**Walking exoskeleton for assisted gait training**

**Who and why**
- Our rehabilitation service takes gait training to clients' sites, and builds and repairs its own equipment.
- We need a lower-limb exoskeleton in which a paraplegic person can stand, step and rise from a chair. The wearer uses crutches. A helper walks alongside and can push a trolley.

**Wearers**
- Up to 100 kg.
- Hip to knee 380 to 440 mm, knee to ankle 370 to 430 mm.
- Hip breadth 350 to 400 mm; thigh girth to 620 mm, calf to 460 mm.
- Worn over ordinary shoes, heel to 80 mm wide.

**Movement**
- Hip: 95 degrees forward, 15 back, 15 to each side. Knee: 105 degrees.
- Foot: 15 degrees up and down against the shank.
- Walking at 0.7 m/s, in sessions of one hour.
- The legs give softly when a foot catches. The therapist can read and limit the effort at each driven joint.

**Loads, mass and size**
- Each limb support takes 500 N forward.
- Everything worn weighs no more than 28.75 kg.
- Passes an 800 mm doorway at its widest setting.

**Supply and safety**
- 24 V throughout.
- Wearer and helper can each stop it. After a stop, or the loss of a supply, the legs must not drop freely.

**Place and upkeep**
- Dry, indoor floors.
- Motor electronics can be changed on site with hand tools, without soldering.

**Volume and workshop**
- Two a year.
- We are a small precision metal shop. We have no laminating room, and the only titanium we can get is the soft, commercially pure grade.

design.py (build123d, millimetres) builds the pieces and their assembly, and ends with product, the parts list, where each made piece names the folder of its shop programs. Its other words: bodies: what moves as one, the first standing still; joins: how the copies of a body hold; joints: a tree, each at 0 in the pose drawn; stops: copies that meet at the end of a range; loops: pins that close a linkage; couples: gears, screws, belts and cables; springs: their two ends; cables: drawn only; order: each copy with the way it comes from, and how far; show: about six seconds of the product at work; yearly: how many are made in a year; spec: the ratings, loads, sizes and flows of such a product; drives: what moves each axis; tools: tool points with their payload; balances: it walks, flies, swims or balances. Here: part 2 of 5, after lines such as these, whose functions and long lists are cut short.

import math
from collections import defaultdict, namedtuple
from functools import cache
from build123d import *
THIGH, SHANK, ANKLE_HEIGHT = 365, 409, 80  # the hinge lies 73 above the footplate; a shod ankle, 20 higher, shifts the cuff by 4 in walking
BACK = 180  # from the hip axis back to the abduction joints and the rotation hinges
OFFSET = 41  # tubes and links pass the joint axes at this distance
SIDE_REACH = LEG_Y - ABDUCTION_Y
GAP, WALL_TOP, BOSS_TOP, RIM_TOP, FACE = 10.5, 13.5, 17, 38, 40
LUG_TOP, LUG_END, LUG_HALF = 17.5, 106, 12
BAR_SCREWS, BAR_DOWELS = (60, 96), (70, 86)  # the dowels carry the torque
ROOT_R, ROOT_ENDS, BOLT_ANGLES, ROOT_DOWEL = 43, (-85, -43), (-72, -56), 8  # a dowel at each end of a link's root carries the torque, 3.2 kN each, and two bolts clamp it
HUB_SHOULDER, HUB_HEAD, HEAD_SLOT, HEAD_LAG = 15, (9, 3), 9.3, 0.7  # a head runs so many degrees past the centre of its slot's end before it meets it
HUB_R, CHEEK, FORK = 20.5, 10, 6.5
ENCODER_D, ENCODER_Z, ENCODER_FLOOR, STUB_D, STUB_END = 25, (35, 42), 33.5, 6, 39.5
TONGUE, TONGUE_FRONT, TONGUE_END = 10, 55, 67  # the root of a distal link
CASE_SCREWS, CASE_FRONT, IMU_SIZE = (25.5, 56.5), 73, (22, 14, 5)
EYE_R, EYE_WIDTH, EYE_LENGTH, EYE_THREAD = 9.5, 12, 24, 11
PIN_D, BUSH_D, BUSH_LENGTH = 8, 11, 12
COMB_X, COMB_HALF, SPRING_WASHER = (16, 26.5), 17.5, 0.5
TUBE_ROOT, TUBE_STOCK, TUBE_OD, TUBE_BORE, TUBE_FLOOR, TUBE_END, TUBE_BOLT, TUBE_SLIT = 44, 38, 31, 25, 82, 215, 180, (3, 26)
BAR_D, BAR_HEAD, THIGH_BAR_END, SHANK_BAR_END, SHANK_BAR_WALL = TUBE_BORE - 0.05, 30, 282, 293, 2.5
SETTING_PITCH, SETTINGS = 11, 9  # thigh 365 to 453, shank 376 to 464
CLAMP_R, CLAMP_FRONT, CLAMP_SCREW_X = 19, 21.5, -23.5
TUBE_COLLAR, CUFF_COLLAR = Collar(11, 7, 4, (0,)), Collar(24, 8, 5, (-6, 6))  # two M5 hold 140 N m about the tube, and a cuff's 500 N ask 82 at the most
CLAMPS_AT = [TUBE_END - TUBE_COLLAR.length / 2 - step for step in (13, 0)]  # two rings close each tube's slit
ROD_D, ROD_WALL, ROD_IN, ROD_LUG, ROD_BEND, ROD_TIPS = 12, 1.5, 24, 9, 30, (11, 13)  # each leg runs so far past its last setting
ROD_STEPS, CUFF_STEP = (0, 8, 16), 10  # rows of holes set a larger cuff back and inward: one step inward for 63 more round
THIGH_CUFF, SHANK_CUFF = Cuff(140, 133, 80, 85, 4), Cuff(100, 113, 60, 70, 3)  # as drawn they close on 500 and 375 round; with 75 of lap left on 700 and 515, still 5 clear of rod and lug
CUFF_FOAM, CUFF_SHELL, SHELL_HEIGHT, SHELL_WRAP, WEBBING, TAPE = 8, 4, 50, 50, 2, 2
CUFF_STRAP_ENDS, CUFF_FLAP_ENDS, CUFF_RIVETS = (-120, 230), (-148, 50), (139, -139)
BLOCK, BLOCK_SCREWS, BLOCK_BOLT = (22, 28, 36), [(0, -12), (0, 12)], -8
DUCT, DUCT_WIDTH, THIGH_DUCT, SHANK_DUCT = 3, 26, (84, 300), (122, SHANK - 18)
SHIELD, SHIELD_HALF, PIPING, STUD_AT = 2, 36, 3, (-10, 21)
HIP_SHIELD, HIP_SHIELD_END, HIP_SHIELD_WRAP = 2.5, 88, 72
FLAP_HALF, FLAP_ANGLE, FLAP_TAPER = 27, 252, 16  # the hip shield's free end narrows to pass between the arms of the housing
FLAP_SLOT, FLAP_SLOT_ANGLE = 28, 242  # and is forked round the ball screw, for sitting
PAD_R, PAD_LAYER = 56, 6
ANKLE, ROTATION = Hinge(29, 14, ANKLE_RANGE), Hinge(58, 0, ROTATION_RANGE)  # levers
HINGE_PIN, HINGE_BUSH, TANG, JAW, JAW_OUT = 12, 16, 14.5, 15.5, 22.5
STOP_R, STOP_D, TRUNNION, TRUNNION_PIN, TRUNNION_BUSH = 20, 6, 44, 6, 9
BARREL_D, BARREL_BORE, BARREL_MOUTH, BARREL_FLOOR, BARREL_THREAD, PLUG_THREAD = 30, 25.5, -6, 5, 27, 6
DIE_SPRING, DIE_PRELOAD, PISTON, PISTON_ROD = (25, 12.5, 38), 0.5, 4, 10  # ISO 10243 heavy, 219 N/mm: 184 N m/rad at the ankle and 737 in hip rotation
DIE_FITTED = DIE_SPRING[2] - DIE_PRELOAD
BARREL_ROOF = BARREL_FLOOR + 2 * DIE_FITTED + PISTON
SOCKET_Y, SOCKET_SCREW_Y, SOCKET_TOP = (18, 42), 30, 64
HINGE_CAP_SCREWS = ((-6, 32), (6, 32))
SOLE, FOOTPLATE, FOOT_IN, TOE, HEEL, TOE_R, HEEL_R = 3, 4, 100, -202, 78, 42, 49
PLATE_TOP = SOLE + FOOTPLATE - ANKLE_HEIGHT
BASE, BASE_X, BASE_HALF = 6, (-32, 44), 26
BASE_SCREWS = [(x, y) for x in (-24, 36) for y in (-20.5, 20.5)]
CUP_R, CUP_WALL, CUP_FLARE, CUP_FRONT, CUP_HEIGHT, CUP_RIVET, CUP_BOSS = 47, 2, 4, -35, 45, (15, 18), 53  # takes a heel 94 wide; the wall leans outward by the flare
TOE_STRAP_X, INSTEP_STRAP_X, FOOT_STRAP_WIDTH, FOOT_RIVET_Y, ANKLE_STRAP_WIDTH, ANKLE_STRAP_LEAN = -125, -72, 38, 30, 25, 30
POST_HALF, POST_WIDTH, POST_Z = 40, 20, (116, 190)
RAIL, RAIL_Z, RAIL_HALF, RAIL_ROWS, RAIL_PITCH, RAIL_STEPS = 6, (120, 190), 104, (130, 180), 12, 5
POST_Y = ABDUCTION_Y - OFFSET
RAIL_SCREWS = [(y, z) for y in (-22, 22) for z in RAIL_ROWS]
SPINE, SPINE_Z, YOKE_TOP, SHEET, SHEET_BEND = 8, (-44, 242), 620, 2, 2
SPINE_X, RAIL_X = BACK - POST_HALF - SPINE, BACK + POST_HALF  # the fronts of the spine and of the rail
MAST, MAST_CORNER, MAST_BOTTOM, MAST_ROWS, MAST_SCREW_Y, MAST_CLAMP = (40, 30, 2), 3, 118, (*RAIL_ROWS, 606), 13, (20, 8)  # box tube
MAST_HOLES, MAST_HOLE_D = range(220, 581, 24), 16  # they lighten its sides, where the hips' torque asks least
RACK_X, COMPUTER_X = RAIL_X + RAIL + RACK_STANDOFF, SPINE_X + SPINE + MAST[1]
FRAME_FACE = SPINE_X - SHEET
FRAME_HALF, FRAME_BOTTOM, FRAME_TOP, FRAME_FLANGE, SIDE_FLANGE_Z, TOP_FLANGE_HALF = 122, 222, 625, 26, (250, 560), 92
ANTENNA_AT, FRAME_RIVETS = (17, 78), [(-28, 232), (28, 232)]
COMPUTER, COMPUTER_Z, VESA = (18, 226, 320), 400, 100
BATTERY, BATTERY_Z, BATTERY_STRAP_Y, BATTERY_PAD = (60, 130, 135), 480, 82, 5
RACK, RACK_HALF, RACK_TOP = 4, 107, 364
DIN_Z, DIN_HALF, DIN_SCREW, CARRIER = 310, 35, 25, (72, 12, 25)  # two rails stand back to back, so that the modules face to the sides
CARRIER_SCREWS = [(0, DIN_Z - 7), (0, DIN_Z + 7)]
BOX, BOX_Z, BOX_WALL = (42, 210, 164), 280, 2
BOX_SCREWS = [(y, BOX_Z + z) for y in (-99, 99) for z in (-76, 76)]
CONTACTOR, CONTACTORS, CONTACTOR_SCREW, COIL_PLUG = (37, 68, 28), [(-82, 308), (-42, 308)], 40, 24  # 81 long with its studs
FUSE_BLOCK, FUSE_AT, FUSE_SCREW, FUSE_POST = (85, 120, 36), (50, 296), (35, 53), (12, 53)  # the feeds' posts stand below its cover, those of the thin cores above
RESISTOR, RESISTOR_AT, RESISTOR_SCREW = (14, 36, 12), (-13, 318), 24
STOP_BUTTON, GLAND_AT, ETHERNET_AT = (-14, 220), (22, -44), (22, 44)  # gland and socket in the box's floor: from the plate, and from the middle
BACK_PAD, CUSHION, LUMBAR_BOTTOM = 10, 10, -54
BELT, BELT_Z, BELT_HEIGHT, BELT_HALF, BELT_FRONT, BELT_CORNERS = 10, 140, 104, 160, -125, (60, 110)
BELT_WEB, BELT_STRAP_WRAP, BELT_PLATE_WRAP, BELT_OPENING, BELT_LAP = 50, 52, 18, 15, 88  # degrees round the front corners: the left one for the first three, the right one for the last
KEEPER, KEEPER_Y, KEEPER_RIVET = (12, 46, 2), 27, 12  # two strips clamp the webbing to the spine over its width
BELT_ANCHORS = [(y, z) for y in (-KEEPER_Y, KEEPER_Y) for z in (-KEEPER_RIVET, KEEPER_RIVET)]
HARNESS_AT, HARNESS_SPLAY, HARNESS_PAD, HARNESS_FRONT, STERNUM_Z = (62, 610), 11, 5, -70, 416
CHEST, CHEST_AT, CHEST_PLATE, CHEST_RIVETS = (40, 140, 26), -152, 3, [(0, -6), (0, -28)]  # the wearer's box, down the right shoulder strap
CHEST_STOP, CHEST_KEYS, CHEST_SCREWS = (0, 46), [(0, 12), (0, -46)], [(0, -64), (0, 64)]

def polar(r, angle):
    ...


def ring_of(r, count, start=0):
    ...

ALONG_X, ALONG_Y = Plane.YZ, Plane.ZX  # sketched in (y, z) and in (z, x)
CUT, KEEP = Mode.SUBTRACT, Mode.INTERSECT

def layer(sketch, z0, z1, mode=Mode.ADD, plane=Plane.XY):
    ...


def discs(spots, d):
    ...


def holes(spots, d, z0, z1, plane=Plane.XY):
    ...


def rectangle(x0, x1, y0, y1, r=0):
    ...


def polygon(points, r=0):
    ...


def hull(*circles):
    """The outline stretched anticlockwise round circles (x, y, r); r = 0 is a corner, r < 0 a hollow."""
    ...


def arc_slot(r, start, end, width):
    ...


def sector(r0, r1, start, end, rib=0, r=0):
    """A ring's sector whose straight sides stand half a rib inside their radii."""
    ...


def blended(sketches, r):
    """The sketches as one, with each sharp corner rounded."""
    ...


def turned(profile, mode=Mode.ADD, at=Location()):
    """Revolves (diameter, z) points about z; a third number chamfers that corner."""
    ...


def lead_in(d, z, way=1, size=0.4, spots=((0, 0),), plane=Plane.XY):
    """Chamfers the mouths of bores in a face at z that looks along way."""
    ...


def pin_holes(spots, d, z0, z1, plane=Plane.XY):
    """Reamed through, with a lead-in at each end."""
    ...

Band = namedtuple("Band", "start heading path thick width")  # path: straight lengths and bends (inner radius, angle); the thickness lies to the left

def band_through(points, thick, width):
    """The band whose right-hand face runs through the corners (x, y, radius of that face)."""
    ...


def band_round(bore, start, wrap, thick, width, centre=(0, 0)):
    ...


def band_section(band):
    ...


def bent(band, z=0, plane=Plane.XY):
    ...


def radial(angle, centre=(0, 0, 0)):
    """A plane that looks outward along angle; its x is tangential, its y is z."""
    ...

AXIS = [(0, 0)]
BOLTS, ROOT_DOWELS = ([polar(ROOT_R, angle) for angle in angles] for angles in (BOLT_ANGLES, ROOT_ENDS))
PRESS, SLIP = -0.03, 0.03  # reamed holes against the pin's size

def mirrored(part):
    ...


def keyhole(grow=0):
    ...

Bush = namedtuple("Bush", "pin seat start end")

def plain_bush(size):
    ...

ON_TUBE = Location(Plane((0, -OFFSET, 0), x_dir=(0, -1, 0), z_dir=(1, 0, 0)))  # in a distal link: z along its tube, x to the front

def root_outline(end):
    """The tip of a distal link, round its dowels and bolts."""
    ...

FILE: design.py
def root_holes():
    holes(BOLTS, 6.1, -TONGUE, TONGUE)
    holes(ROOT_DOWELS, ROOT_DOWEL + SLIP, -TONGUE, TONGUE)
    lead_in(ROOT_DOWEL + SLIP, TONGUE, spots=ROOT_DOWELS)


ROOT_TIP, ROOT_TAPER = -5, (40, 52)  # the turned blank is thicker round the dowels


def turned_tube():
    with BuildPart() as tube:
        turned([(0, ROOT_TIP), (TUBE_ROOT, ROOT_TIP), (TUBE_ROOT, ROOT_TAPER[0]), (TUBE_STOCK, ROOT_TAPER[1]), (TUBE_STOCK, TONGUE_END + 6), (TUBE_OD, TONGUE_END + 12),
                (TUBE_OD, TUBE_END, 0.5), (TUBE_BORE, TUBE_END, 0.5), (TUBE_BORE, TUBE_FLOOR), (0, TUBE_FLOOR)], at=ON_TUBE)
    return tube.part


def make_leg_tube():
    with BuildPart() as tube:
        add(turned_tube())
        with BuildSketch() as waste:
            add(rectangle(ROOT_TIP - 1, TONGUE_END, -70, -10))
            add(root_outline(TONGUE_END), mode=CUT)
        layer(waste.sketch, -25, 25, CUT)
        for z0, z1 in ((-25, -TONGUE), (TONGUE, 25)):
            layer(rectangle(ROOT_TIP - 1, TONGUE_END, -70, -10), z0, z1, CUT)
        root_holes()
        holes([(TUBE_BOLT, -OFFSET)], 6.1, -20, 20)
        holes([(0, x) for x in CASE_SCREWS], 4, -TONGUE_FRONT, 9.5 - TONGUE_FRONT, ALONG_Y)
        layer(hull((0, TUBE_END - TUBE_SLIT[1], TUBE_SLIT[0] / 2), (0, TUBE_END + 5, TUBE_SLIT[0] / 2)), -OFFSET, 0, CUT, ALONG_Y)
    return tube.part


def setting_holes(length, first):
    return [length - TUBE_BOLT + SETTING_PITCH * (k + first) for k in range(SETTINGS)]


THIGH_SETTINGS, SHANK_SETTINGS = setting_holes(THIGH, 0), setting_holes(SHANK, -3)
ON_BAR = Location(Plane((0, OFFSET, 0), x_dir=(0, 1, 0), z_dir=(1, 0, 0)))  # in a housing: z along its bar


def make_thigh_bar():
    with BuildPart() as bar:
        turned([(0, 45), (BAR_HEAD, 45), (BAR_HEAD, LUG_END + 2), (BAR_D, LUG_END + 7), (BAR_D, THIGH_BAR_END, 2), (17, THIGH_BAR_END), (17, LUG_END + 12), (0, LUG_END + 12)], at=ON_BAR)
        layer(polygon([(40, 20), (63.5, 20), (45, OFFSET + 5), (40, OFFSET + 5)]), -20, 20, CUT)
        for z0, z1 in ((-20, -GAP), (GAP, 20)):
            layer(rectangle(40, LUG_END + 8, 20, 60), z0, z1, CUT)
        holes([(x, OFFSET) for x in BAR_SCREWS], 6, -GAP, GAP)
        pin_holes([(x, OFFSET) for x in BAR_DOWELS], 6 + PRESS, -GAP, GAP)
        holes([(x, OFFSET) for x in THIGH_SETTINGS], 6.1, -20, 20)
    return bar.part


def make_shank_bar():
    """z runs up from the ankle."""
    with BuildPart() as bar:
        bore = TUBE_BORE - 2 * SHANK_BAR_WALL
        turned([(bore, SOCKET_Y[0]), (BAR_D, SOCKET_Y[0], 0.4), (BAR_D, SHANK_BAR_END, 0.4), (bore, SHANK_BAR_END)])
        holes([(z, 0) for z in (SOCKET_SCREW_Y, *SHANK_SETTINGS)], 6.1, -20, 20, ALONG_Y)
    return bar.part


def collar(size, *more):
    """A slit collar on the leg tube, with a flat to the front for the cable duct."""
    half, screws = size.length / 2, [(z, CLAMP_SCREW_X) for z in size.rows]
    with BuildPart() as clamp:
        layer(blended([discs(AXIS, 2 * CLAMP_R), rectangle(CLAMP_SCREW_X - 5, 0, -size.ear, size.ear), hull((0, 0, CLAMP_R), (CLAMP_FRONT, -6, 0), (CLAMP_FRONT, 6, 0)), *more], 2.2), -half, half)
        holes(AXIS, TUBE_OD + 0.05, -half, half)
        layer(rectangle(-40, 0, -2.2, 2.2), -half, half, CUT)
        holes(screws, size.screw + 0.5, -size.ear, 0, ALONG_Y)
        holes(screws, size.screw, 0, size.ear, ALONG_Y)
        holes(AXIS, 4, 0, CLAMP_FRONT, ALONG_X)
    return clamp.part


def make_tube_clamp():
    return collar(TUBE_COLLAR)


def make_cuff_clamp():
    half = CUFF_COLLAR.length / 2
    with BuildPart() as clamp:
        add(collar(CUFF_COLLAR, rectangle(-10, 10, 0, ROD_IN + ROD_LUG)))
        holes([(ROD_IN, 0)], ROD_D + 0.1, -CLAMP_R, CLAMP_R, ALONG_X)
        holes([(0, ROD_IN)], 4.2, 0, half)
        holes([(0, ROD_IN)], 4, -half, 0)
    return clamp.part


def shell_radius(cuff):
    return cuff.bore + CUFF_FOAM + WEBBING + CUFF_SHELL


Rod = namedtuple("Rod", "reach back across back_holes across_holes")  # from its corner: to the collar, to its two ends, and to its holes


def rod_of(cuff):
    reach, inward = OFFSET + shell_radius(cuff) + BLOCK[0] / 2, cuff.inward - ROD_IN
    back, across = [reach + step for step in ROD_STEPS], [inward + CUFF_STEP * k for k in range(cuff.settings)]
    return Rod(reach, back[-1] + ROD_TIPS[0], across[-1] + ROD_TIPS[1], back, [y + BLOCK_BOLT for y in across])


def cuff_rod(size):
    """The corner lies on the origin: one leg runs forward along x, the other inward along y."""
    with BuildPart() as rod:
        with BuildLine() as path:
            FilletPolyline((size.back, 0), (0, 0), (0, size.across), radius=ROD_BEND)
        with BuildSketch(Plane.YZ.offset(size.back)):
            Circle(ROD_D / 2)
            Circle(ROD_D / 2 - ROD_WALL, mode=CUT)
        sweep(path=path.line)
        holes([(x, 0) for x in size.back_holes] + [(0, y) for y in size.across_holes], 4.2, -ROD_D, ROD_D)
    return rod.part


def make_thigh_rod():
    return cuff_rod(rod_of(THIGH_CUFF))


def make_cuff_rod():
    return cuff_rod(rod_of(SHANK_CUFF))


def cuff_block(cuff):
    """A cross bolt keys it to the rod, and a set screw takes up the play; its saddle fits the shell."""
    back, half, top = (size / 2 for size in BLOCK)
    with BuildPart() as block:
        with BuildSketch() as plan:
            add(rectangle(-back, back + 3, -half, half))
            add(discs([(back + shell_radius(cuff), 0)], 2 * shell_radius(cuff)), mode=CUT)
        layer(blended([plan.sketch], 1.5), -top, top)
        holes(AXIS, ROD_D + 0.1, -half, half, ALONG_Y)
        holes(BLOCK_SCREWS, 4, -back, back + 3, ALONG_X)
        holes(AXIS, 5, -back, 0, ALONG_X)
        holes([(0, BLOCK_BOLT)], 4.2, 0, top)
        holes([(0, BLOCK_BOLT)], 4, -top, 0)
    return block.part


def make_thigh_block():
    return cuff_block(THIGH_CUFF)


def make_shank_block():
    return cuff_block(SHANK_CUFF)


# ================================================================ cuffs and shields
CuffBands = namedtuple("CuffBands", "foam strap shell flap loop hook")


def cuff_bands(cuff):
    """The layers round the limb, whose front is +x. The padded strap runs under the shallow shell; the flap closes over it from the outer side."""
    start, end = CUFF_STRAP_ENDS
    flap_start, flap_end = CUFF_FLAP_ENDS
    over_strap = shell_radius(cuff) - CUFF_SHELL
    return CuffBands(band_round(cuff.bore, start, end - start, CUFF_FOAM, cuff.height), band_round(cuff.bore + CUFF_FOAM, start, end - start, WEBBING, SHELL_HEIGHT),
                     band_round(over_strap, 180 - SHELL_WRAP, 2 * SHELL_WRAP, CUFF_SHELL, SHELL_HEIGHT), band_round(shell_radius(cuff), flap_start, flap_end - flap_start, WEBBING, SHELL_HEIGHT),
                     *[band_round(over_strap + k * TAPE, start, flap_end - start, TAPE, SHELL_HEIGHT) for k in (0, 1)])


THIGH_BANDS, SHANK_BANDS = cuff_bands(THIGH_CUFF), cuff_bands(SHANK_CUFF)


def cuff_layer(band, rivet_hole, screw_hole):
    with BuildPart() as part:
        bent(band)
        for angle in CUFF_RIVETS:
            holes(BLOCK_SCREWS, rivet_hole, 0, 100, radial(angle))
        holes(BLOCK_SCREWS, screw_hole, 0, 100, radial(180))
    return part.part


def make_thigh_cuff():
    return cuff_layer(THIGH_BANDS.foam, 8, 8.5)


def make_thigh_strap():
    return cuff_layer(THIGH_BANDS.strap, 4.2, 8.5)


def make_thigh_shell():
    return cuff_layer(THIGH_BANDS.shell, 4.2, 4.5)


def make_thigh_flap():
    return cuff_layer(THIGH_BANDS.flap, 4.2, 4.5)


def make_shank_cuff():
    return cuff_layer(SHANK_BANDS.foam, 8, 8.5)


def make_shank_strap():
    return cuff_layer(SHANK_BANDS.strap, 4.2, 8.5)


def make_shank_shell():
    return cuff_layer(SHANK_BANDS.shell, 4.2, 4.5)


def make_shank_flap():
    return cuff_layer(SHANK_BANDS.flap, 4.2, 4.5)


THIGH_DUCT_SCREWS, SHANK_DUCT_SCREWS = (THIGH_CUFF.at, CLAMPS_AT[1]), (CLAMPS_AT[1], SHANK - SOCKET_SCREW_Y)


def duct(span, screw, slot):
    """One screw runs in the slot, when the cuff or the shank's length is set."""
    with BuildPart() as strip:
        layer(rectangle(*span, -DUCT_WIDTH / 2, DUCT_WIDTH / 2, 4), 0, DUCT)
        layer(hull((slot[0], 0, 2.25), (slot[1], 0, 2.25)), 0, DUCT, CUT)
        holes([(screw, 0)], 4.5, 0, DUCT)
    return strip.part


def make_thigh_duct():
    return duct(THIGH_DUCT, THIGH_DUCT_SCREWS[1], (THIGH_CUFF.at - 40, CLAMPS_AT[0] - 6))


def make_shank_duct():
    return duct(SHANK_DUCT, SHANK_DUCT_SCREWS[1], [CLAMPS_AT[1] + SHANK - TUBE_BOLT - hole for hole in (SHANK_SETTINGS[-1], SHANK_SETTINGS[0])])


def hip_shield_sheet(thick, inset=0):
    with BuildPart(mode=Mode.PRIVATE) as sheet:
        bent(Band((HIP_SHIELD_END - inset, -CASE_FRONT), 180, [HIP_SHIELD_END - inset, (CASE_FRONT, -HIP_SHIELD_WRAP)], thick, 2 * (SHIELD_HALF - inset)))
        for side in (-1, 1):
            edge, tip = side * (SHIELD_HALF - inset), side * (FLAP_HALF - inset)
            layer(polygon([(FLAP_TAPER, edge), (-FLAP_TAPER, tip), (-80, tip), (-80, edge)]), 0, 80, CUT, radial(FLAP_ANGLE))
    return sheet.part


def make_hip_shield():
    with BuildPart() as shield:
        add(hip_shield_sheet(HIP_SHIELD + 1))
        with BuildPart(mode=CUT):  # a sunk field inside the piped border; the fork keeps the whole thickness
            add(hip_shield_sheet(HIP_SHIELD + 2, PIPING))
            layer(polygon([(0, 0), polar(100, FLAP_ANGLE), polar(100, 190)]), -SHIELD_HALF, SHIELD_HALF, CUT)
        add(hip_shield_sheet(HIP_SHIELD))
        layer(polygon([(0, 0), polar(100, FLAP_SLOT_ANGLE), polar(100, 190)]), -FLAP_SLOT / 2, FLAP_SLOT / 2, CUT)
        holes([(0, x) for x in CASE_SCREWS], 4.5, -80, -60, ALONG_Y)
    return shield.part


def knee_shield_front(inset):
    half = [(-72 + inset, 20), (-34, 24), (-20, SHIELD_HALF), (60, SHIELD_HALF), (158 - inset, 25)]
    return polygon([(z - inset, x) for x, z in half] + [(inset - z, x) for x, z in half[::-1]], 6 - inset)


def knee_shield_side(thick):
    return band_section(band_through([(162, 6 - CASE_FRONT), (100, -CASE_FRONT, 400), (-25, -CASE_FRONT, 150), (-76, 5 - CASE_FRONT)], thick, 0))


def make_knee_shield():
    with BuildPart() as shield:
        layer(knee_shield_side(SHIELD + 1), -40, 40)
        layer(knee_shield_front(0), -90, -60, KEEP, ALONG_Y)
        with BuildPart(mode=CUT):  # a sunk field inside the piped border
            layer(knee_shield_front(PIPING), -90, -60, plane=ALONG_Y)
            layer(knee_shield_side(SHIELD), -40, 40, CUT)
        holes([(0, x) for x in CASE_SCREWS], 4.5, -80, -60, ALONG_Y)
        layer(discs([(side * STUD_AT[1], STUD_AT[0]) for side in (-1, 1)], 6), -80, -60, CUT, ALONG_Y)
    return shield.part


def make_shield_stud():
    with BuildPart() as stud:
        turned([(0, -SHIELD), (5.8, -SHIELD, 0.3), (5.8, 0), (17, 0), (17, 1), (11, 2.5), (0, 2.5)])
    return stud.part


def hip_pad_layer(thick):
    with BuildPart() as ring:
        layer(discs(AXIS, 2 * PAD_R - 6), 0, thick)
        layer(keyhole(1), 0, thick, CUT)
        layer(sector(20, PAD_R, -48, 84), 0, thick, CUT)  # the sensors' leads pass, and the link's bolts come out
    return ring.part


def make_hip_pad_ring():
    return hip_pad_layer(PAD_LAYER - 2 * TAPE)


def make_hip_pad_tape():
    """Self-adhesive hook-and-loop tape, cut and drawn with its halves closed. One half stays on the ring and the other on the pad, which peels off by hand."""
    return hip_pad_layer(2 * TAPE)


def make_hip_pad():
    with BuildPart() as pad:
        layer(discs(AXIS, 2 * PAD_R + 6), 0, PAD_LAYER)
    return pad.part


# ================================================================ sprung hinges
def eye_of(hinge):
    return (hinge.lever, -hinge.drop)


def trunnion_of(hinge):
    return (hinge.lever, TRUNNION - hinge.drop)


def horn(hinge):
    """The circles round the stop's slot."""
    return (*polar(STOP_R, 90 - hinge.swing), 6), (0, STOP_R + 0.6, 6), (*polar(STOP_R, 90 + hinge.swing), 6)


def tang_cuts(hinge):
    pin_holes(AXIS, HINGE_PIN + PRESS, -TANG, TANG)
    pin_holes([eye_of(hinge)], PIN_D + PRESS, -TANG, TANG)
    layer(arc_slot(STOP_R, 90.4 - hinge.swing, 89.6 + hinge.swing, STOP_D + 0.3), -TANG, TANG, CUT)  # hard stops
    layer(hull((0, hinge.lever - 8, FORK), (0, hinge.lever + 30, FORK)), -hinge.drop - 12, 30, CUT, ALONG_Y)


def jaw_holes(hinge):
    pin_holes(AXIS, HINGE_BUSH, -JAW_OUT, JAW_OUT)
    pin_holes([(0, STOP_R)], STOP_D + PRESS, -JAW_OUT, JAW_OUT)
    pin_holes([trunnion_of(hinge)], TRUNNION_BUSH, -JAW_OUT, JAW_OUT)


def make_forward_link():
    """Solid, for it carries the abduction torque in torsion: 100 N m give its 21 x 29 a shear of 35 MPa."""
    with BuildPart() as link:
        nose = 46 - BACK
        layer(hull((nose, GAP, 0), (nose, -GAP, 0), (-24, -GAP - 20, -20), (0, 0, 14), (*eye_of(ROTATION), 9), (21, 19, -8), *horn(ROTATION), (-22, GAP + 8, -8)), -TANG, TANG)
        tang_cuts(ROTATION)
        holes([(0, x - BACK) for x in BAR_SCREWS], 6, -GAP, GAP, ALONG_Y)
        pin_holes([(0, x - BACK) for x in BAR_DOWELS], 6 + PRESS, -GAP, GAP, ALONG_Y)
    return link.part


ON_SIDE_LINK = Location(Plane((SIDE_REACH, -OFFSET, 0), x_dir=(0, 0, -1), z_dir=(0, 1, 0)))  # the rotation hinge, on the left link
JAW_START, JAW_FLOOR, JAW_WEB = 74, 29, 22

@cache
def side_link():
    with BuildPart() as link:
        with BuildPart(mode=Mode.PRIVATE) as jaws:
            reach = SIDE_REACH - JAW_START
            layer(hull((0, 0, 15), (*trunnion_of(ROTATION), 9), (TONGUE + 9, reach, 0), (-TONGUE, reach, 0)), -JAW_OUT, JAW_OUT)
            layer(rectangle(-20, 80, -20, JAW_FLOOR), -JAW, JAW, CUT)
            layer(rectangle(JAW_WEB, 80, -20, reach), -JAW, JAW, CUT)
            jaw_holes(ROTATION)
            holes([(8, 48)], 18, -JAW_OUT, JAW_OUT)
            holes(HINGE_CAP_SCREWS, 2.5, -JAW_OUT, 7 - JAW_OUT)
        add(jaws.part.moved(ON_SIDE_LINK))
        layer(root_outline(JAW_START), -TONGUE, TONGUE)
        holes([(0, x) for x in CASE_SCREWS], 4, -TONGUE_FRONT, 9.5 - TONGUE_FRONT, ALONG_Y)
    return link.part


def with_root_holes(part):
    with BuildPart() as link:
        add(part)
        root_holes()
    return link.part


def make_left_side_link():
    return with_root_holes(side_link())


def make_right_side_link():
    return with_root_holes(mirrored(side_link()))


JAW_BUSH, BARREL_BUSH = Bush(HINGE_PIN, HINGE_BUSH, TANG + 0.1, JAW_OUT), Bush(TRUNNION_PIN, TRUNNION_BUSH, JAW, JAW_OUT)


def make_hinge_bush():
    return plain_bush(JAW_BUSH)


def make_trunnion_bush():
    return plain_bush(BARREL_BUSH)


HINGE_ENCODER_Z = JAW_OUT + 1


def make_rotation_pin():
    end = HINGE_ENCODER_Z + STUB_END - ENCODER_Z[0]
    with BuildPart() as pin:
        turned([(0, -JAW_OUT), (HINGE_PIN, -JAW_OUT, 0.8), (HINGE_PIN, JAW_OUT, 0.4), (STUB_D, JAW_OUT), (STUB_D, end, 0.3), (0, end)])
        holes(AXIS, 3, end - 8, end)
    return pin.part


def make_hinge_cap():
    top = HINGE_ENCODER_Z + ENCODER_Z[1] - ENCODER_Z[0]
    with BuildPart() as cap:
        layer(hull((0, 0, 15), (*HINGE_CAP_SCREWS[1], 4), (*HINGE_CAP_SCREWS[0], 4)), JAW_OUT, JAW_OUT + 1.6)
        turned([(0, JAW_OUT), (29, JAW_OUT), (29, top + 3, 1.5), (0, top + 3)])
        holes(AXIS, ENCODER_D + 0.2, JAW_OUT, top)
        holes(AXIS, 18, JAW_OUT, top + 1.5)
        holes(HINGE_CAP_SCREWS, 2.9, JAW_OUT, top)
        layer(hull((0, top - 3, 1.75), (0, JAW_OUT, 1.75)), -16, 0, CUT, ALONG_X)  # it goes on over the lead
    return cap.part


def make_ankle_bracket():
    front = -OFFSET - CLAMP_FRONT
    with BuildPart() as bracket:
        layer(hull((0, 0, 13), (*trunnion_of(ANKLE), 8), (-15, SOCKET_Y[1], 0), (front, SOCKET_Y[1], 0), (front + 5, SOCKET_Y[0] + 1, 5)), -JAW_OUT, JAW_OUT)
        layer(polygon([(-JAW_OUT, 45), (-JAW_OUT, -24), (-16, -54), (-8, front), (8, front), (16, -54), (JAW_OUT, -24), (JAW_OUT, 45)]), -20, 50, KEEP, ALONG_Y)
        layer(rectangle(-24, 50, -20, 50), -JAW, JAW, CUT)
        jaw_holes(ANKLE)
        layer(discs([(0, -OFFSET)], TUBE_OD), SOCKET_Y[1], SOCKET_TOP, plane=ALONG_Y)  # the collar round the shank bar's foot
        holes([(0, -OFFSET)], TUBE_BORE, SOCKET_Y[0], SOCKET_TOP, ALONG_Y)
        lead_in(TUBE_BORE, SOCKET_TOP, spots=[(0, -OFFSET)], plane=ALONG_Y)
        holes([(-OFFSET, SOCKET_SCREW_Y)], 6, -JAW_OUT, 0)
        holes([(-OFFSET, SOCKET_SCREW_Y)], 6.1, 0, JAW_OUT)
        holes([(-OFFSET, SOCKET_SCREW_Y)], 11, 16, JAW_OUT)
        holes([(SOCKET_SCREW_Y, 0)], 4, front, -OFFSET, ALONG_X)
    return bracket.part


def make_foot_bracket():
    top = PLATE_TOP + BASE
    with BuildPart() as bracket:
        layer(hull((BASE_X[0], top + 4, 0), (BASE_X[0], top, 0), (BASE_X[1], top, 0), (BASE_X[1], top + 4, 0), (*eye_of(ANKLE), 9), (25, 7, -7), *horn(ANKLE)), -TANG, TANG)
        layer(rectangle(*BASE_X, PLATE_TOP, top), -BASE_HALF, BASE_HALF)
        layer(hull((-2, -20, 6), (BASE_X[0] + 14, top + 7, 6), (BASE_X[1] - 13, top + 7, 6), (28, -39, 6)), -TANG, TANG, CUT)
        tang_cuts(ANKLE)
        holes([(y, x) for x, y in BASE_SCREWS], 5, PLATE_TOP, top, ALONG_Y)
    return bracket.part


def make_spring_barrel():
    end = BARREL_ROOF + PLUG_THREAD
    with BuildPart() as barrel:
        turned([(PISTON_ROD + SLIP, BARREL_MOUTH, 0.3), (BARREL_D, BARREL_MOUTH, 0.5), (BARREL_D, end), (BARREL_THREAD, end), (BARREL_THREAD, BARREL_ROOF - 1), (26, BARREL_ROOF - 1),
                (26, BARREL_FLOOR), (PISTON_ROD + SLIP, BARREL_FLOOR)])  # M27 x 1 for the plug
        holes(AXIS, TRUNNION_PIN + PRESS, -BARREL_D, BARREL_D, ALONG_Y)
    return barrel.part


def make_barrel_plug():
    end = BARREL_ROOF + PLUG_THREAD
    with BuildPart() as plug:
        turned([(6, BARREL_ROOF), (BARREL_THREAD, BARREL_ROOF, 0.7), (BARREL_THREAD, end - 2), (25.4, end - 2), (25.4, end), (BARREL_D, end), (BARREL_D, end + 2.5, 0.5), (6, end + 2.5)])
        holes(ring_of(9, 2), 3.1, BARREL_ROOF, end + 2.5)  # for a pin spanner
    return plug.part


PISTON_Z = TRUNNION + BARREL_FLOOR + DIE_FITTED  # from the eye
PISTON_HOLLOW = (6.5, 50)  # drilled to here, for lightness


def make_piston_rod():
    rod, tip = PISTON_ROD - 0.03, EYE_LENGTH - EYE_THREAD
    with BuildPart() as piston:
        turned([(0, tip), (8, tip, 0.7), (8, EYE_LENGTH - 2), (6.6, EYE_LENGTH - 2), (6.6, EYE_LENGTH), (rod, EYE_LENGTH, 0.3), (rod, PISTON_Z), (BARREL_BORE, PISTON_Z, 0.4),
                (BARREL_BORE, PISTON_Z + PISTON, 0.4), (rod, PISTON_Z + PISTON), (rod, PISTON_Z + 24, 0.6), (PISTON_HOLLOW[0], PISTON_Z + 24),
                (PISTON_HOLLOW[0], PISTON_HOLLOW[1]), (0, PISTON_HOLLOW[1])])  # M8 x 1
    return piston.part


# ================================================================ feet
FOOT_RIVETS = [(x, FOOT_IN + side * FOOT_RIVET_Y) for x in (TOE_STRAP_X, INSTEP_STRAP_X) for side in (-1, 1)]


def foot_outline():
    return hull((TOE + TOE_R, FOOT_IN + 4, TOE_R), (-112, FOOT_IN, 53), (-90, 0, -48), (-20, -10, 19), (34, -10, 19), (HEEL - HEEL_R, FOOT_IN, HEEL_R + 1), (-112, FOOT_IN, 53))


def make_footplate():
    with BuildPart() as plate:
        layer(foot_outline(), -FOOTPLATE / 2, FOOTPLATE / 2)
        holes(BASE_SCREWS, 5.5, -FOOTPLATE, FOOTPLATE)
        holes(FOOT_RIVETS, 4.2, -FOOTPLATE, FOOTPLATE)
    return plate.part


def make_sole():
    with BuildPart() as sole:
        layer(foot_outline(), -SOLE / 2, SOLE / 2)
        holes(FOOT_RIVETS, 9, -SOLE, SOLE)
        holes(BASE_SCREWS, 11, -SOLE, SOLE)
    return sole.part


def make_heel_cup():
    def flared(r, floor, front, mode=Mode.ADD):
        extrude(Plane.XY.offset(floor) * hull((HEEL - HEEL_R, 0, r), (front, r, 0), (front, -r, 0)), CUP_HEIGHT - floor, dir=(0, 0, 1), taper=-CUP_FLARE, mode=mode)

    rivet = [CUP_RIVET[::-1]]
    with BuildPart() as cup:
        flared(CUP_R + CUP_WALL, 0, CUP_FRONT)
        layer(discs(rivet, 16), -CUP_BOSS, CUP_BOSS, plane=ALONG_Y)
        flared(CUP_R, 1.5, CUP_FRONT - 5, CUT)
        layer(rectangle(CUP_FRONT - 10, CUP_FRONT, -60, 60), 0, CUP_HEIGHT, CUT)
        layer(hull((CUP_HEIGHT + 60, -45, 95), (CUP_HEIGHT + 60, -80, 95)), -60, 60, CUT, ALONG_Y)
        holes(rivet, 4.2, -CUP_BOSS, CUP_BOSS, ALONG_Y)
        holes(rivet, 8, CUP_WALL - CUP_BOSS, CUP_BOSS - CUP_WALL, ALONG_Y)  # the rivets' heads lie sunk
    return cup.part


LAP = WEBBING + 2 * TAPE  # from a flap's outside to its strap's
Loop = namedtuple("Loop", "strap flap loop hook")


def foot_loop(foot, half, height, r, width, wrap):
    """Strap and flap each rise at +x and end wrap degrees beyond the top, where the flap lies on the strap; the tapes between them are drawn with the flap."""
    def over(drop, thick):
        return [2 * (half - r) + LAP, (r - drop - thick, wrap)]

    def rising(drop):
        top = [(r - drop - WEBBING, 90), *over(drop, WEBBING)]
        if foot:
            return Band((20, 0), 0, [half - 25, (5 - WEBBING, 90), height - r - 5, *top], WEBBING, width)
        return Band((half, -10), 90, [height - r + 10, *top], WEBBING, width)

    def tape(drop):
        return Band(tuple(Vector(half - r, height - r) + polar(r - drop, 90 - wrap))[:2], 180 - wrap, [(r - drop - TAPE, wrap), *over(drop, TAPE)], TAPE, width)

    return Loop(rising(LAP), rising(0), tape(WEBBING + TAPE), tape(WEBBING))


# As drawn they close over a shoe: 102 wide and 66 high at the toes, 100 and 105 at the instep, each with 120 of lap or more.
TOE_LOOP, INSTEP_LOOP = foot_loop(True, 53, 74, 46, FOOT_STRAP_WIDTH, 70), foot_loop(True, 52, 113, 48, FOOT_STRAP_WIDTH, 80)
ANKLE_LOOP = foot_loop(False, CUP_BOSS + WEBBING, 142, 42, ANKLE_STRAP_WIDTH, 70)


def foot_strap(band):
    with BuildPart() as strap:
        bent(band)
        holes([(0, FOOT_RIVET_Y)], 4.2, 0, WEBBING, ALONG_Y)
    return strap.part


def heel_strap(band):
    with BuildPart() as strap:
        bent(band)
        holes(AXIS, 4.2, 0, 60, ALONG_X)
    return strap.part


def make_toe_strap():
    return foot_strap(TOE_LOOP.strap)


def make_toe_flap():
    return foot_strap(TOE_LOOP.flap)


def make_instep_strap():
    return foot_strap(INSTEP_LOOP.strap)


def make_instep_flap():
    return foot_strap(INSTEP_LOOP.flap)


def make_ankle_strap():
    return heel_strap(ANKLE_LOOP.strap)


def make_ankle_flap():
    return heel_strap(ANKLE_LOOP.flap)


# ================================================================ pelvis and backpack; plates are drawn in (y, z), their z is the pelvis's x
def make_pelvis_post():
    y0, y1 = OFFSET - POST_WIDTH / 2, OFFSET + POST_WIDTH / 2
    with BuildPart() as post:
        layer(blended([rectangle(-GAP, GAP, 50, POST_Z[0] + 5), rectangle(-POST_HALF, POST_HALF, *POST_Z)], 4.5), y0, y1, plane=ALONG_Y)
        layer(rectangle(-25, 25, POST_Z[0] + 12, POST_Z[1] - 7, 9), y0, y1, CUT, ALONG_Y)
        holes([(x, OFFSET) for x in BAR_SCREWS], 6, -GAP, GAP)
        pin_holes([(x, OFFSET) for x in BAR_DOWELS], 6 + PRESS, -GAP, GAP)
        for z0, z1 in ((-POST_HALF, 14 - POST_HALF), (POST_HALF - 14, POST_HALF)):
            holes([(x, OFFSET) for x in RAIL_ROWS], 6, z0, z1)
    return post.part


WIDTH_SETTINGS = [(side * (POST_Y + RAIL_PITCH * k), z) for side in (-1, 1) for k in range(RAIL_STEPS) for z in RAIL_ROWS]
POST_SCREWS = [(side * POST_Y, z) for side in (-1, 1) for z in RAIL_ROWS]


def make_pelvis_rail():
    with BuildPart() as rail:
        layer(rectangle(-RAIL_HALF, RAIL_HALF, *RAIL_Z, 6), 0, RAIL)
        holes(WIDTH_SETTINGS, 6.4, 0, RAIL)
        holes(RAIL_SCREWS, 5, 0, RAIL)
        for y in (-48, 48):
            layer(rectangle(y - 42, y + 42, RAIL_ROWS[0] + 11, RAIL_ROWS[1] - 11, 10), 0, RAIL, CUT)
    return rail.part


def both_sides(half):
    return half + [(-y, z) for y, z in half[::-1]]


FRAME_EDGE = FRAME_HALF - SHEET - SHEET_BEND  # where the side bends begin
FRAME_BROW = FRAME_TOP - SHEET - SHEET_BEND
FRAME_SIDES = band_through([(FRAME_HALF, FRAME_FLANGE), (FRAME_HALF, 0, SHEET + SHEET_BEND), (-FRAME_HALF, 0, SHEET + SHEET_BEND), (-FRAME_HALF, FRAME_FLANGE)][::-1],
                           SHEET, SIDE_FLANGE_Z[1] - SIDE_FLANGE_Z[0])
FRAME_ROOF = band_through([(FRAME_BROW - 5, 0), (FRAME_TOP, 0, SHEET + SHEET_BEND), (FRAME_TOP, FRAME_FLANGE)], SHEET, 2 * TOP_FLANGE_HALF)
COMPUTER_SCREWS = [(y, COMPUTER_Z + z) for y in (-VESA / 2, VESA / 2) for z in (-VESA / 2, VESA / 2)]  # VESA 100
STRAP_RIVETS, WEB_RIVETS = [(0, -14), (0, 14)], [(-392, 0)]  # up a shoulder strap, and across it


def on_back(spots):
    """Where the rivets of both shoulder straps stand on the spine and the yoke."""
    right = [Vector(HARNESS_AT) + polar(up, 90 + HARNESS_SPLAY) + polar(across, HARNESS_SPLAY) for up, across in spots]
    return [(side * spot.X, spot.Y) for side in (-1, 1) for spot in right]


def mast_screws(rows):
    return [(side * MAST_SCREW_Y, z) for side in (-1, 1) for z in rows]


def make_back_spine():
    """The front rail, with a tail for the lumbar pad and an ear for each shoulder strap."""
    bottom, top = SPINE_Z
    with BuildPart() as spine:
        layer(polygon(both_sides([(11, bottom), (16, 102), (34, RAIL_Z[0]), (RAIL_HALF, RAIL_Z[0]), (RAIL_HALF, RAIL_Z[1]), (149, 220), (141, 238), (82, 196), (44, 196), (36, top)]), 4), 0, SPINE)
        layer(hull((0, bottom + 12, 5), (0, 96, 9)), 0, SPINE, CUT)
        layer(rectangle(-20, 20, 204, top - 8, 8), 0, SPINE, CUT)
        for y in (-68, 68):
            layer(rectangle(y - 27, y + 27, RAIL_ROWS[0] + 11, RAIL_ROWS[1] - 11, 10), 0, SPINE, CUT)
        holes(WIDTH_SETTINGS, 6.4, 0, SPINE)
        holes(mast_screws(MAST_ROWS[:2]), 6, 0, SPINE)
        holes(on_back(WEB_RIVETS) + FRAME_RIVETS + [(y, BELT_Z + z) for y, z in BELT_ANCHORS], 4.2, 0, SPINE)
    return spine.part


def make_back_mast():
    """Brings the hips' torque to the shoulders: 2 x 100 N m give it 80 MPa and bend it by 5."""
    half, (_, depth, wall) = MAST[0] / 2, MAST
    with BuildPart() as mast:
        layer(rectangle(0, depth, -half, half, MAST_CORNER), MAST_BOTTOM, YOKE_TOP, plane=ALONG_Y)
        layer(rectangle(wall, depth - wall, wall - half, half - wall, MAST_CORNER - wall), MAST_BOTTOM, YOKE_TOP, CUT, ALONG_Y)
        holes(mast_screws(MAST_ROWS), 6.4, 0, depth)
        holes([(z, depth / 2) for z in MAST_HOLES], MAST_HOLE_D, -half, half, ALONG_X)
    return mast.part


def make_mast_clamp():
    """Spreads two screws' pull over the mast's side walls."""
    with BuildPart() as clamp:
        layer(rectangle(-MAST[0] / 2 - 2, MAST[0] / 2 + 2, -MAST_CLAMP[0] / 2, MAST_CLAMP[0] / 2, 3), 0, MAST_CLAMP[1])
        holes(mast_screws([0]), 6.4, 0, MAST_CLAMP[1])
    return clamp.part


def make_shoulder_yoke():
    with BuildPart() as yoke:
        layer(polygon(both_sides([(24, YOKE_TOP - 26), (85, YOKE_TOP - 18), (85, YOKE_TOP)]), 4), 0, SPINE)
        holes(mast_screws(MAST_ROWS[2:]), 6, 0, SPINE)
        holes(on_back(STRAP_RIVETS), 4.2, 0, SPINE)
    return yoke.part


def make_frame_bar():
    """Lies between the back frame and the mast."""
    with BuildPart() as bar:
        layer(hull((-VESA / 2, 0, 7), (VESA / 2, 0, 7)), 0, SPINE)
        holes([(-VESA / 2, 0), (VESA / 2, 0)], 4.5, 0, SPINE)
    return bar.part


def back_frame_outline():
    edge = FRAME_EDGE - 2
    with BuildSketch() as flat:
        add(polygon(both_sides([(edge - 20, FRAME_BOTTOM), (edge, 244), (edge, 570), (TOP_FLANGE_HALF + 6, FRAME_BROW - 2)]), 2))
        for window in ((-102, 102, 250, 338), (-102, 102, 362, 438), (-102, 102, 462, 570)):
            add(rectangle(*window, 20), mode=CUT)
        add(discs(COMPUTER_SCREWS, 4.5), mode=CUT)
        add(discs(on_back(STRAP_RIVETS) + FRAME_RIVETS, 4.2), mode=CUT)
    return flat.sketch


def make_back_frame():
    with BuildPart() as frame:
        bent(FRAME_SIDES, -sum(SIDE_FLANGE_Z) / 2, Plane.XZ)
        layer(rectangle(3 - FRAME_EDGE, FRAME_EDGE - 3, *SIDE_FLANGE_Z), 0, SHEET, CUT)
        layer(back_frame_outline(), 0, SHEET)
        bent(FRAME_ROOF, plane=ALONG_X)
        holes([(ANTENNA_AT[0], side * ANTENNA_AT[1]) for side in (-1, 1)], 5.5, FRAME_BROW, FRAME_TOP, ALONG_Y)
    return frame.part


FUSE_SCREWS = [(y * FUSE_SCREW[0], z * FUSE_SCREW[1]) for y in (-1, 1) for z in (-1, 1)]
SWITCHGEAR_SCREWS = [(y, z + end * reach) for (y, z), reach in (*[(spot, CONTACTOR_SCREW) for spot in CONTACTORS], (RESISTOR_AT, RESISTOR_SCREW)) for end in (-1, 1)]
SWITCHGEAR_SCREWS += [(FUSE_AT[0] + y, FUSE_AT[1] + z) for y, z in FUSE_SCREWS]
DIN_SCREWS = [(-DIN_SCREW, 0), (DIN_SCREW, 0)]
RACK_PORTS, RACK_PORT_D = [(-76, 216), (76, 216), (14, 215)], 22
BOX_X, BOX_FLOOR = RACK_X + RACK, BOX_Z - BOX[2] / 2


def make_rack_plate():
    with BuildPart() as plate:
        layer(polygon(both_sides([(32, RAIL_Z[0]), (32, RAIL_Z[1]), (RACK_HALF, RAIL_Z[1] + 6), (RACK_HALF, RACK_TOP)]), 5), 0, RACK)
        layer(rectangle(-15, 15, RAIL_ROWS[0] + 6, RAIL_ROWS[1] - 6, 8), 0, RACK, CUT)
        for (y, z), (width, height, _) in (*[(spot, CONTACTOR) for spot in CONTACTORS], (FUSE_AT, FUSE_BLOCK)):  # each unit covers its window
            half, tall = (size / 2 - round(width / 8) for size in (width, height))
            layer(rectangle(y - half, y + half, z - tall, z + tall, 10), 0, RACK, CUT)
        holes(RAIL_SCREWS, 5.5, 0, RACK)
        holes(CARRIER_SCREWS, 4.5, 0, RACK)
        holes(BOX_SCREWS + SWITCHGEAR_SCREWS, 4, 0, RACK)
        holes(RACK_PORTS, RACK_PORT_D, 0, RACK)
    return plate.part


def make_rail_carrier():
    """Stands forward from the rack plate; x is its length, and a DIN rail lies on each side."""
    length, thick, height = CARRIER
    with BuildPart() as carrier:
        layer(rectangle(-length / 2, length / 2, -height / 2, height / 2), -thick / 2, thick / 2)
        holes(DIN_SCREWS, 4, -thick / 2, thick / 2)
        holes([(z - DIN_Z, 0) for _, z in CARRIER_SCREWS], 4, length / 2 - 12, length / 2, ALONG_X)
    return carrier.part


def open_case(half, z0, z1, depth, screws, boss):
    """Open toward z = 0, with a boss for each screw."""
    with BuildPart() as case:
        layer(rectangle(-half, half, z0, z1, 6), 0, depth)
        fillet(case.edges().group_by(Axis.Z)[-1], 3)
        layer(rectangle(BOX_WALL - half, half - BOX_WALL, z0 + BOX_WALL, z1 - BOX_WALL, 4), 0, depth - BOX_WALL, CUT)
        layer(discs(screws, boss), 0, depth - BOX_WALL)
    return case.part


def make_power_box():
    with BuildPart() as box:
        add(open_case(BOX[1] / 2, BOX_FLOOR, BOX_FLOOR + BOX[2], BOX[0], BOX_SCREWS, 11))
        holes(BOX_SCREWS, 4.5, 0, BOX[0])
        holes(BOX_SCREWS, 8.2, 5.5, BOX[0])
        holes([STOP_BUTTON], 22.3, 1, BOX[0])
        holes([GLAND_AT, ETHERNET_AT], 20.3, BOX_FLOOR, BOX_FLOOR + BOX_WALL, ALONG_Y)
    return box.part


def make_chest_box():
    with BuildPart() as box:
        add(open_case(CHEST[0] / 2, -CHEST[1] / 2, CHEST[1] / 2, CHEST[2], CHEST_SCREWS, 9.5))
        holes(CHEST_SCREWS, 3.4, 0, CHEST[2])
        holes(CHEST_SCREWS, 6.4, 5.5, CHEST[2])
        holes([CHEST_STOP], 16.3, 1, CHEST[2])
        holes(CHEST_KEYS, 12.3, 1, CHEST[2])
        layer(hull((CHEST_KEYS[1][1], 0, 2.3), (CHEST_KEYS[1][1], 2.3, 2.3)), 0, CHEST[0], CUT, ALONG_X)  # grips the lead
    return box.part


def make_chest_plate():
    with BuildPart() as plate:
        layer(rectangle(-CHEST[0] / 2, CHEST[0] / 2, -CHEST[1] / 2, CHEST[1] / 2, 6), -CHEST_PLATE, 0)
        holes(CHEST_SCREWS, 3, -CHEST_PLATE, 0)
        holes(CHEST_RIVETS, 4.2, -CHEST_PLATE, 0)
    return plate.part


def pad_outline(half, r):
    return polygon(both_sides(half), r)


def make_lumbar_pad():
    with BuildPart() as pad:
        layer(pad_outline([(84, LUMBAR_BOTTOM), (116, BELT_Z - BELT_HEIGHT / 2 - 1)], 14), -BACK_PAD, 0)
    return pad.part


def make_back_pad():
    with BuildPart() as pad:
        layer(pad_outline([(112, BELT_Z + BELT_HEIGHT / 2 + 2), (FRAME_HALF + 2, 300), (FRAME_HALF + 2, 530), (100, 560)], 18), -BACK_PAD, 0)
        holes(COMPUTER_SCREWS + FRAME_RIVETS, 10, -BACK_PAD, 0)
    return pad.part


def make_back_cushion():
    with BuildPart() as cushion:
        layer(hull((0, 255, 38), (0, 505, 46)), -CUSHION, 0)
    return cushion.part


BELT_CORNER, BELT_LAP_R = (BELT_FRONT + BELT_CORNERS[1], BELT_CORNERS[1] - BELT_HALF), BELT_CORNERS[1] + WEBBING  # centre of the front left corner, and its radius over the webbing
BELT_SIDE, BELT_ACROSS = FRAME_FACE - BELT_FRONT - sum(BELT_CORNERS), [2 * (BELT_HALF - r) for r in BELT_CORNERS]  # its straights: a side, the back and the front


def belt_ring(grow, thick, width):
    """Round the pelvis, and open at the front left."""
    small, large = (r + grow - thick for r in BELT_CORNERS)
    left = band_round(large, 181 + BELT_OPENING, 89 - BELT_OPENING, thick, width, BELT_CORNER)
    left.path.extend([BELT_SIDE, (small, 90), BELT_ACROSS[0], (small, 90), BELT_SIDE, (large, 90), BELT_ACROSS[1], (large, BELT_OPENING - 1)])
    return left


def belt_lap(r, thick):
    """From the right hip across the front to the opening. 300 of lap let the belt out from 940 round to 1165, with 75 left."""
    right = band_round(r, 180 - BELT_LAP, BELT_LAP, thick, BELT_WEB, (BELT_CORNER[0], -BELT_CORNER[1]))
    right.path.extend([BELT_ACROSS[1], (r, BELT_OPENING - 1)])
    return right


BELT_BAND, BELT_WEBBING = belt_ring(0, BELT, BELT_HEIGHT), belt_ring(WEBBING, WEBBING, BELT_WEB)
BELT_TAPES, BELT_STRAP = [belt_lap(BELT_LAP_R + k * TAPE, TAPE) for k in (1, 0)], belt_lap(BELT_LAP_R + 2 * TAPE, WEBBING)  # the soft loops are on the strap
BELT_STEP_R = 20  # the strap bends down from the tapes to its rivets
BELT_SKEW = math.degrees(math.acos((BELT_LAP_R - BELT_STEP_R) / (BELT_LAP_R - BELT_STEP_R + 2 * TAPE)))
BELT_STRAP.path.extend([(BELT_STEP_R, BELT_SKEW), (BELT_LAP_R - BELT_STEP_R) * math.tan(math.radians(BELT_SKEW)), (BELT_LAP_R, BELT_STRAP_WRAP - BELT_OPENING + 1 - BELT_SKEW)])
SIDE_STRAP = band_through([(0, 0), (14, 0, 8), (26, 3.5, 8), (58, 3.5, 8), (70, 0, 8), (84, 0)], WEBBING, 20)  # draws the belt in to the frame
BELT_PLATE = band_round(BELT_LAP_R + WEBBING, 182 + BELT_STRAP_WRAP - BELT_PLATE_WRAP, BELT_PLATE_WRAP, 1.5, BELT_WEB + 4, BELT_CORNER)
BELT_RIVET_FACE, BELT_RIVETS = radial(173 + BELT_STRAP_WRAP, (*BELT_CORNER, 0)), [(0, -11), (0, 11)]


def belt_layer(band, hole=4.2):
    with BuildPart() as part:
        bent(band)
        holes(BELT_RIVETS, hole, 50, 150, BELT_RIVET_FACE)
        holes(BELT_ANCHORS, hole, 100, 150, ALONG_X)
        holes([(y, z - BELT_Z) for y, z in POST_SCREWS], 11, 100, 150, ALONG_X)
    return part.part


KEEPER_SLOT = (KEEPER[1] - KEEPER[0]) / 2, KEEPER[0] / 2 + 1  # in the foam: to the centre of each end, and its radius


def make_pelvis_belt():
    end, r = KEEPER_SLOT
    with BuildPart() as belt:
        add(belt_layer(BELT_BAND, 9))
        for y in (-KEEPER_Y, KEEPER_Y):
            layer(hull((y, -end, r), (y, end, r)), 100, 150, CUT, ALONG_X)
    return belt.part


def make_belt_keeper():
    width, length, thick = KEEPER
    with BuildPart() as keeper:
        layer(hull((0, (width - length) / 2, width / 2), (0, (length - width) / 2, width / 2)), 0, thick)
        holes([(0, -KEEPER_RIVET), (0, KEEPER_RIVET)], 4.2, 0, thick)
    return keeper.part


def make_belt_webbing():
    return belt_layer(BELT_WEBBING)


def make_belt_strap():
    return belt_layer(BELT_STRAP)


def make_belt_plate():
    return belt_layer(BELT_PLATE)


def plain_band(band):
    with BuildPart() as part:
        bent(band)
    return part.part


def make_side_strap():
    return plain_band(SIDE_STRAP)


# The harness is drawn in (x, z) from between its upper rivets.
HARNESS_KNEE, HARNESS_WAY = Vector(HARNESS_FRONT, -272), -35  # where it turns back under the arm, and its way from there
HARNESS_TIP = HARNESS_KNEE + polar(85, HARNESS_WAY)
STRAP_FACE, SHOULDER_R = FRAME_FACE - HARNESS_PAD, 125
STRAP_CORNERS = [(STRAP_FACE, 8), (STRAP_FACE, -32, 12), (HARNESS_FRONT, -10, SHOULDER_R), (*tuple(HARNESS_KNEE)[:2], 120), tuple(HARNESS_TIP)[:2]]
SHOULDER_STRAP = band_through(STRAP_CORNERS, HARNESS_PAD, 56)
SHOULDER_CENTRE = Vector(STRAP_CORNERS[2][:2]) + (SHOULDER_R, -SHOULDER_R * math.tan(math.radians(SHOULDER_STRAP.path[3][1] / 2)))
LIFTER_LANDS, LIFTER_LAP = 101, 16  # the load lifter meets the shoulder's curve at this angle, and is sewn on over the next
LIFTER_FOOT = SHOULDER_CENTRE + polar(SHOULDER_R + WEBBING, LIFTER_LANDS)
LIFTER_HEAD = LIFTER_FOOT + polar((STRAP_FACE - WEBBING - LIFTER_FOOT.X) / polar(1, LIFTER_LANDS - 90)[0], LIFTER_LANDS - 90)
LIFTER = band_through([(LIFTER_HEAD.X, 8), (*tuple(LIFTER_HEAD)[:2], 4), tuple(LIFTER_FOOT)[:2]], WEBBING, 20)
LIFTER.path.append((SHOULDER_R, LIFTER_LAP))
WEB_START = HARNESS_TIP + polar(-35, HARNESS_WAY) + polar(WEBBING, HARNESS_WAY - 90)
BUCKLE_AT, WEB_BEND = 56, WEB_START + polar(100, HARNESS_WAY)
BUCKLE_WEB = Band(tuple(WEB_START)[:2], HARNESS_WAY, [BUCKLE_AT - 1], WEBBING, 25)  # holds the buckle; the long webbing draws through it
SHOULDER_WEB = band_through([tuple(WEB_START + polar(BUCKLE_AT + 1, HARNESS_WAY))[:2], (*tuple(WEB_BEND)[:2], 80), (SPINE_X - WEBBING, WEB_RIVETS[0][0] + 22, 8),
                             (SPINE_X - WEBBING, WEB_RIVETS[0][0] - 10)], WEBBING, 25)


def harness_part(band, rivets, front=()):
    with BuildPart() as strap:
        bent(band)
        holes(rivets, 4.2, FRAME_FACE - 10, SPINE_X, ALONG_X)
        if front:
            holes(front, 4.2, HARNESS_FRONT - 1, HARNESS_FRONT + 10, ALONG_X)
    return strap.part


def make_shoulder_strap():
    """The chest box can be riveted to either."""
    return harness_part(SHOULDER_STRAP, STRAP_RIVETS, [(CHEST_AT + up, across) for across, up in CHEST_RIVETS])


def make_shoulder_webbing():
    return harness_part(SHOULDER_WEB, WEB_RIVETS)


def make_buckle_webbing():
    return plain_band(BUCKLE_WEB)


def make_load_lifter():
    return plain_band(LIFTER)


def make_sternum_strap():
    with BuildPart() as strap:
        layer(rectangle(8, 118, -10, 10, 2), 0, WEBBING)
    return strap.part


BATTERY_BACK = BATTERY_PAD + BATTERY[0]
BATTERY_STRAP = band_through([(BATTERY_STRAP_Y + 12, 0), (BATTERY[1] / 2, 0, 4.2), (BATTERY[1] / 2, BATTERY_BACK, 6), (-BATTERY[1] / 2, BATTERY_BACK, 6), (-BATTERY[1] / 2, 0, 4.2),
                              (-BATTERY_STRAP_Y - 12, 0)][::-1], WEBBING, 25)


def make_battery_pad():
    """Keeps the computer's heat from the cells."""
    with BuildPart() as pad:
        layer(rectangle(8 - BATTERY[1] / 2, BATTERY[1] / 2 - 8, 8 - BATTERY[2] / 2, BATTERY[2] / 2 - 8, 8), 0, BATTERY_PAD)
    return pad.part


def make_battery_strap():
    with BuildPart() as strap:
        bent(BATTERY_STRAP)
        holes([(0, -BATTERY_STRAP_Y), (0, BATTERY_STRAP_Y)], 4.5, 0, WEBBING, ALONG_Y)
    return strap.part


# ================================================================ bought parts
def hex_socket(size, z0, z1):
    with BuildSketch() as socket:
        RegularPolygon(size / 2, 6, major_radius=False)
    layer(socket.sketch, z0, z1, CUT)

def make_screw(standard, d, length):
    tip = [(d, -length, 0.1 * d), (0, -length)]
    with BuildPart() as screw:
        if standard == "ISO4762":
            head = {4: 7, 5: 8.5, 6: 10}[d]
            turned([(0, d), (head, d, 0.1 * d), (head, 0), (d, 0), *tip])
            hex_socket({4: 3, 5: 4, 6: 5}[d], 0.45 * d, d)
        elif standard == "ISO7380":
            head, top = {2.5: 4.7, 3: 5.7, 4: 7.6, 5: 9.5, 6: 10.5}[d], 0.55 * d
            turned([(0, top), (0.85 * d, top), (0.78 * head, 0.65 * top), (head, 0.18 * top), (head, 0), (d, 0), *tip])
            hex_socket({2.5: 1.5, 3: 2, 4: 2.5, 5: 3, 6: 4}[d], 0.35 * top, top)
        elif standard == "ISO10642":
            turned([(0, 0), (2.24 * d, 0), (d, -0.62 * d), *tip])
            hex_socket({2: 1.3, 2.5: 1.5, 3: 2}[d], -0.44 * d, 0)
        else:
            turned([(0, 0), (d, 0), *tip])
            hex_socket(d / 2, -0.39 * d, 0)
    return screw.part


def make_shoulder_screw(d, length, thread, reach):
    head, top = HUB_HEAD
    with BuildPart() as screw:
        turned([(0, top), (head, top, 0.3), (head, 0), (d, 0), (d, -length), (thread, -length), (thread, -length - reach, 0.4), (0, -length - reach)])
        hex_socket(d / 2, top - 2, top)
    return screw.part


def make_terminal_screw():
    with BuildPart() as screw:
        add(make_screw("ISO7380", 3, 6).moved(Pos(0, 0, SPRING_WASHER)))
        layer(discs(AXIS, 5.6), 0, SPRING_WASHER)
    return screw.part


def make_dowel(d, length, pull=False):
    """A pull dowel has a tapped hole in its outer end."""
    with BuildPart() as dowel:
        turned([(0, 0), (d, 0, 0.1 * d), (d, length, 0.1 * d), (0, length)])
        if pull:
            holes(AXIS, 3.3, length - d, length)
    return dowel.part


def make_rivet(grip):
    with BuildPart() as rivet:
        turned([(0, 2.4), (3.6, 1.9), (6, 0.9), (7, 0), (4, 0), (4, -grip), (7, -grip), (6, -grip - 0.9), (3.6, -grip - 1.9), (0, -grip - 2.4)])
    return rivet.part


def make_lock_nut():
    with BuildPart() as nut:
        with BuildSketch():
            RegularPolygon(5, 6, major_radius=False)
        extrude(amount=5.2)
        turned([(0, 5.2), (9.4, 5.2), (8, 7), (0, 7)])
        holes(AXIS, 6, 0, 7)
    return nut.part


def make_sleeve(bore, d, length):
    with BuildPart() as sleeve:
        turned([(bore, 0), (d, 0), (d, length), (bore, length)])
    return sleeve.part


def make_inner_ring(bore, d, width):
    with BuildPart() as ring:
        outside = bore + 0.32 * (d - bore)
        turned([(bore, 0, 0.3), (outside, 0), (outside, width), (bore, width, 0.3)])
    return ring.part


def make_outer_ring(bore, d, width):
    with BuildPart() as ring:
        inside = bore + 0.32 * (d - bore) + 0.5
        turned([(inside, 0), (d, 0, 0.3), (d, width, 0.3), (inside, width)])
    return ring.part


def make_encoder_rotor():
    with BuildPart() as rotor:
        seat, top = STUB_END - ENCODER_Z[0], ENCODER_Z[1] - ENCODER_Z[0]
        turned([(STUB_D + SLIP, 0.5), (11.6, 0.5), (11.6, top), (6.5, top), (6.5, seat + 1), (3.4, seat + 1), (3.4, seat), (STUB_D + SLIP, seat)])
    return rotor.part
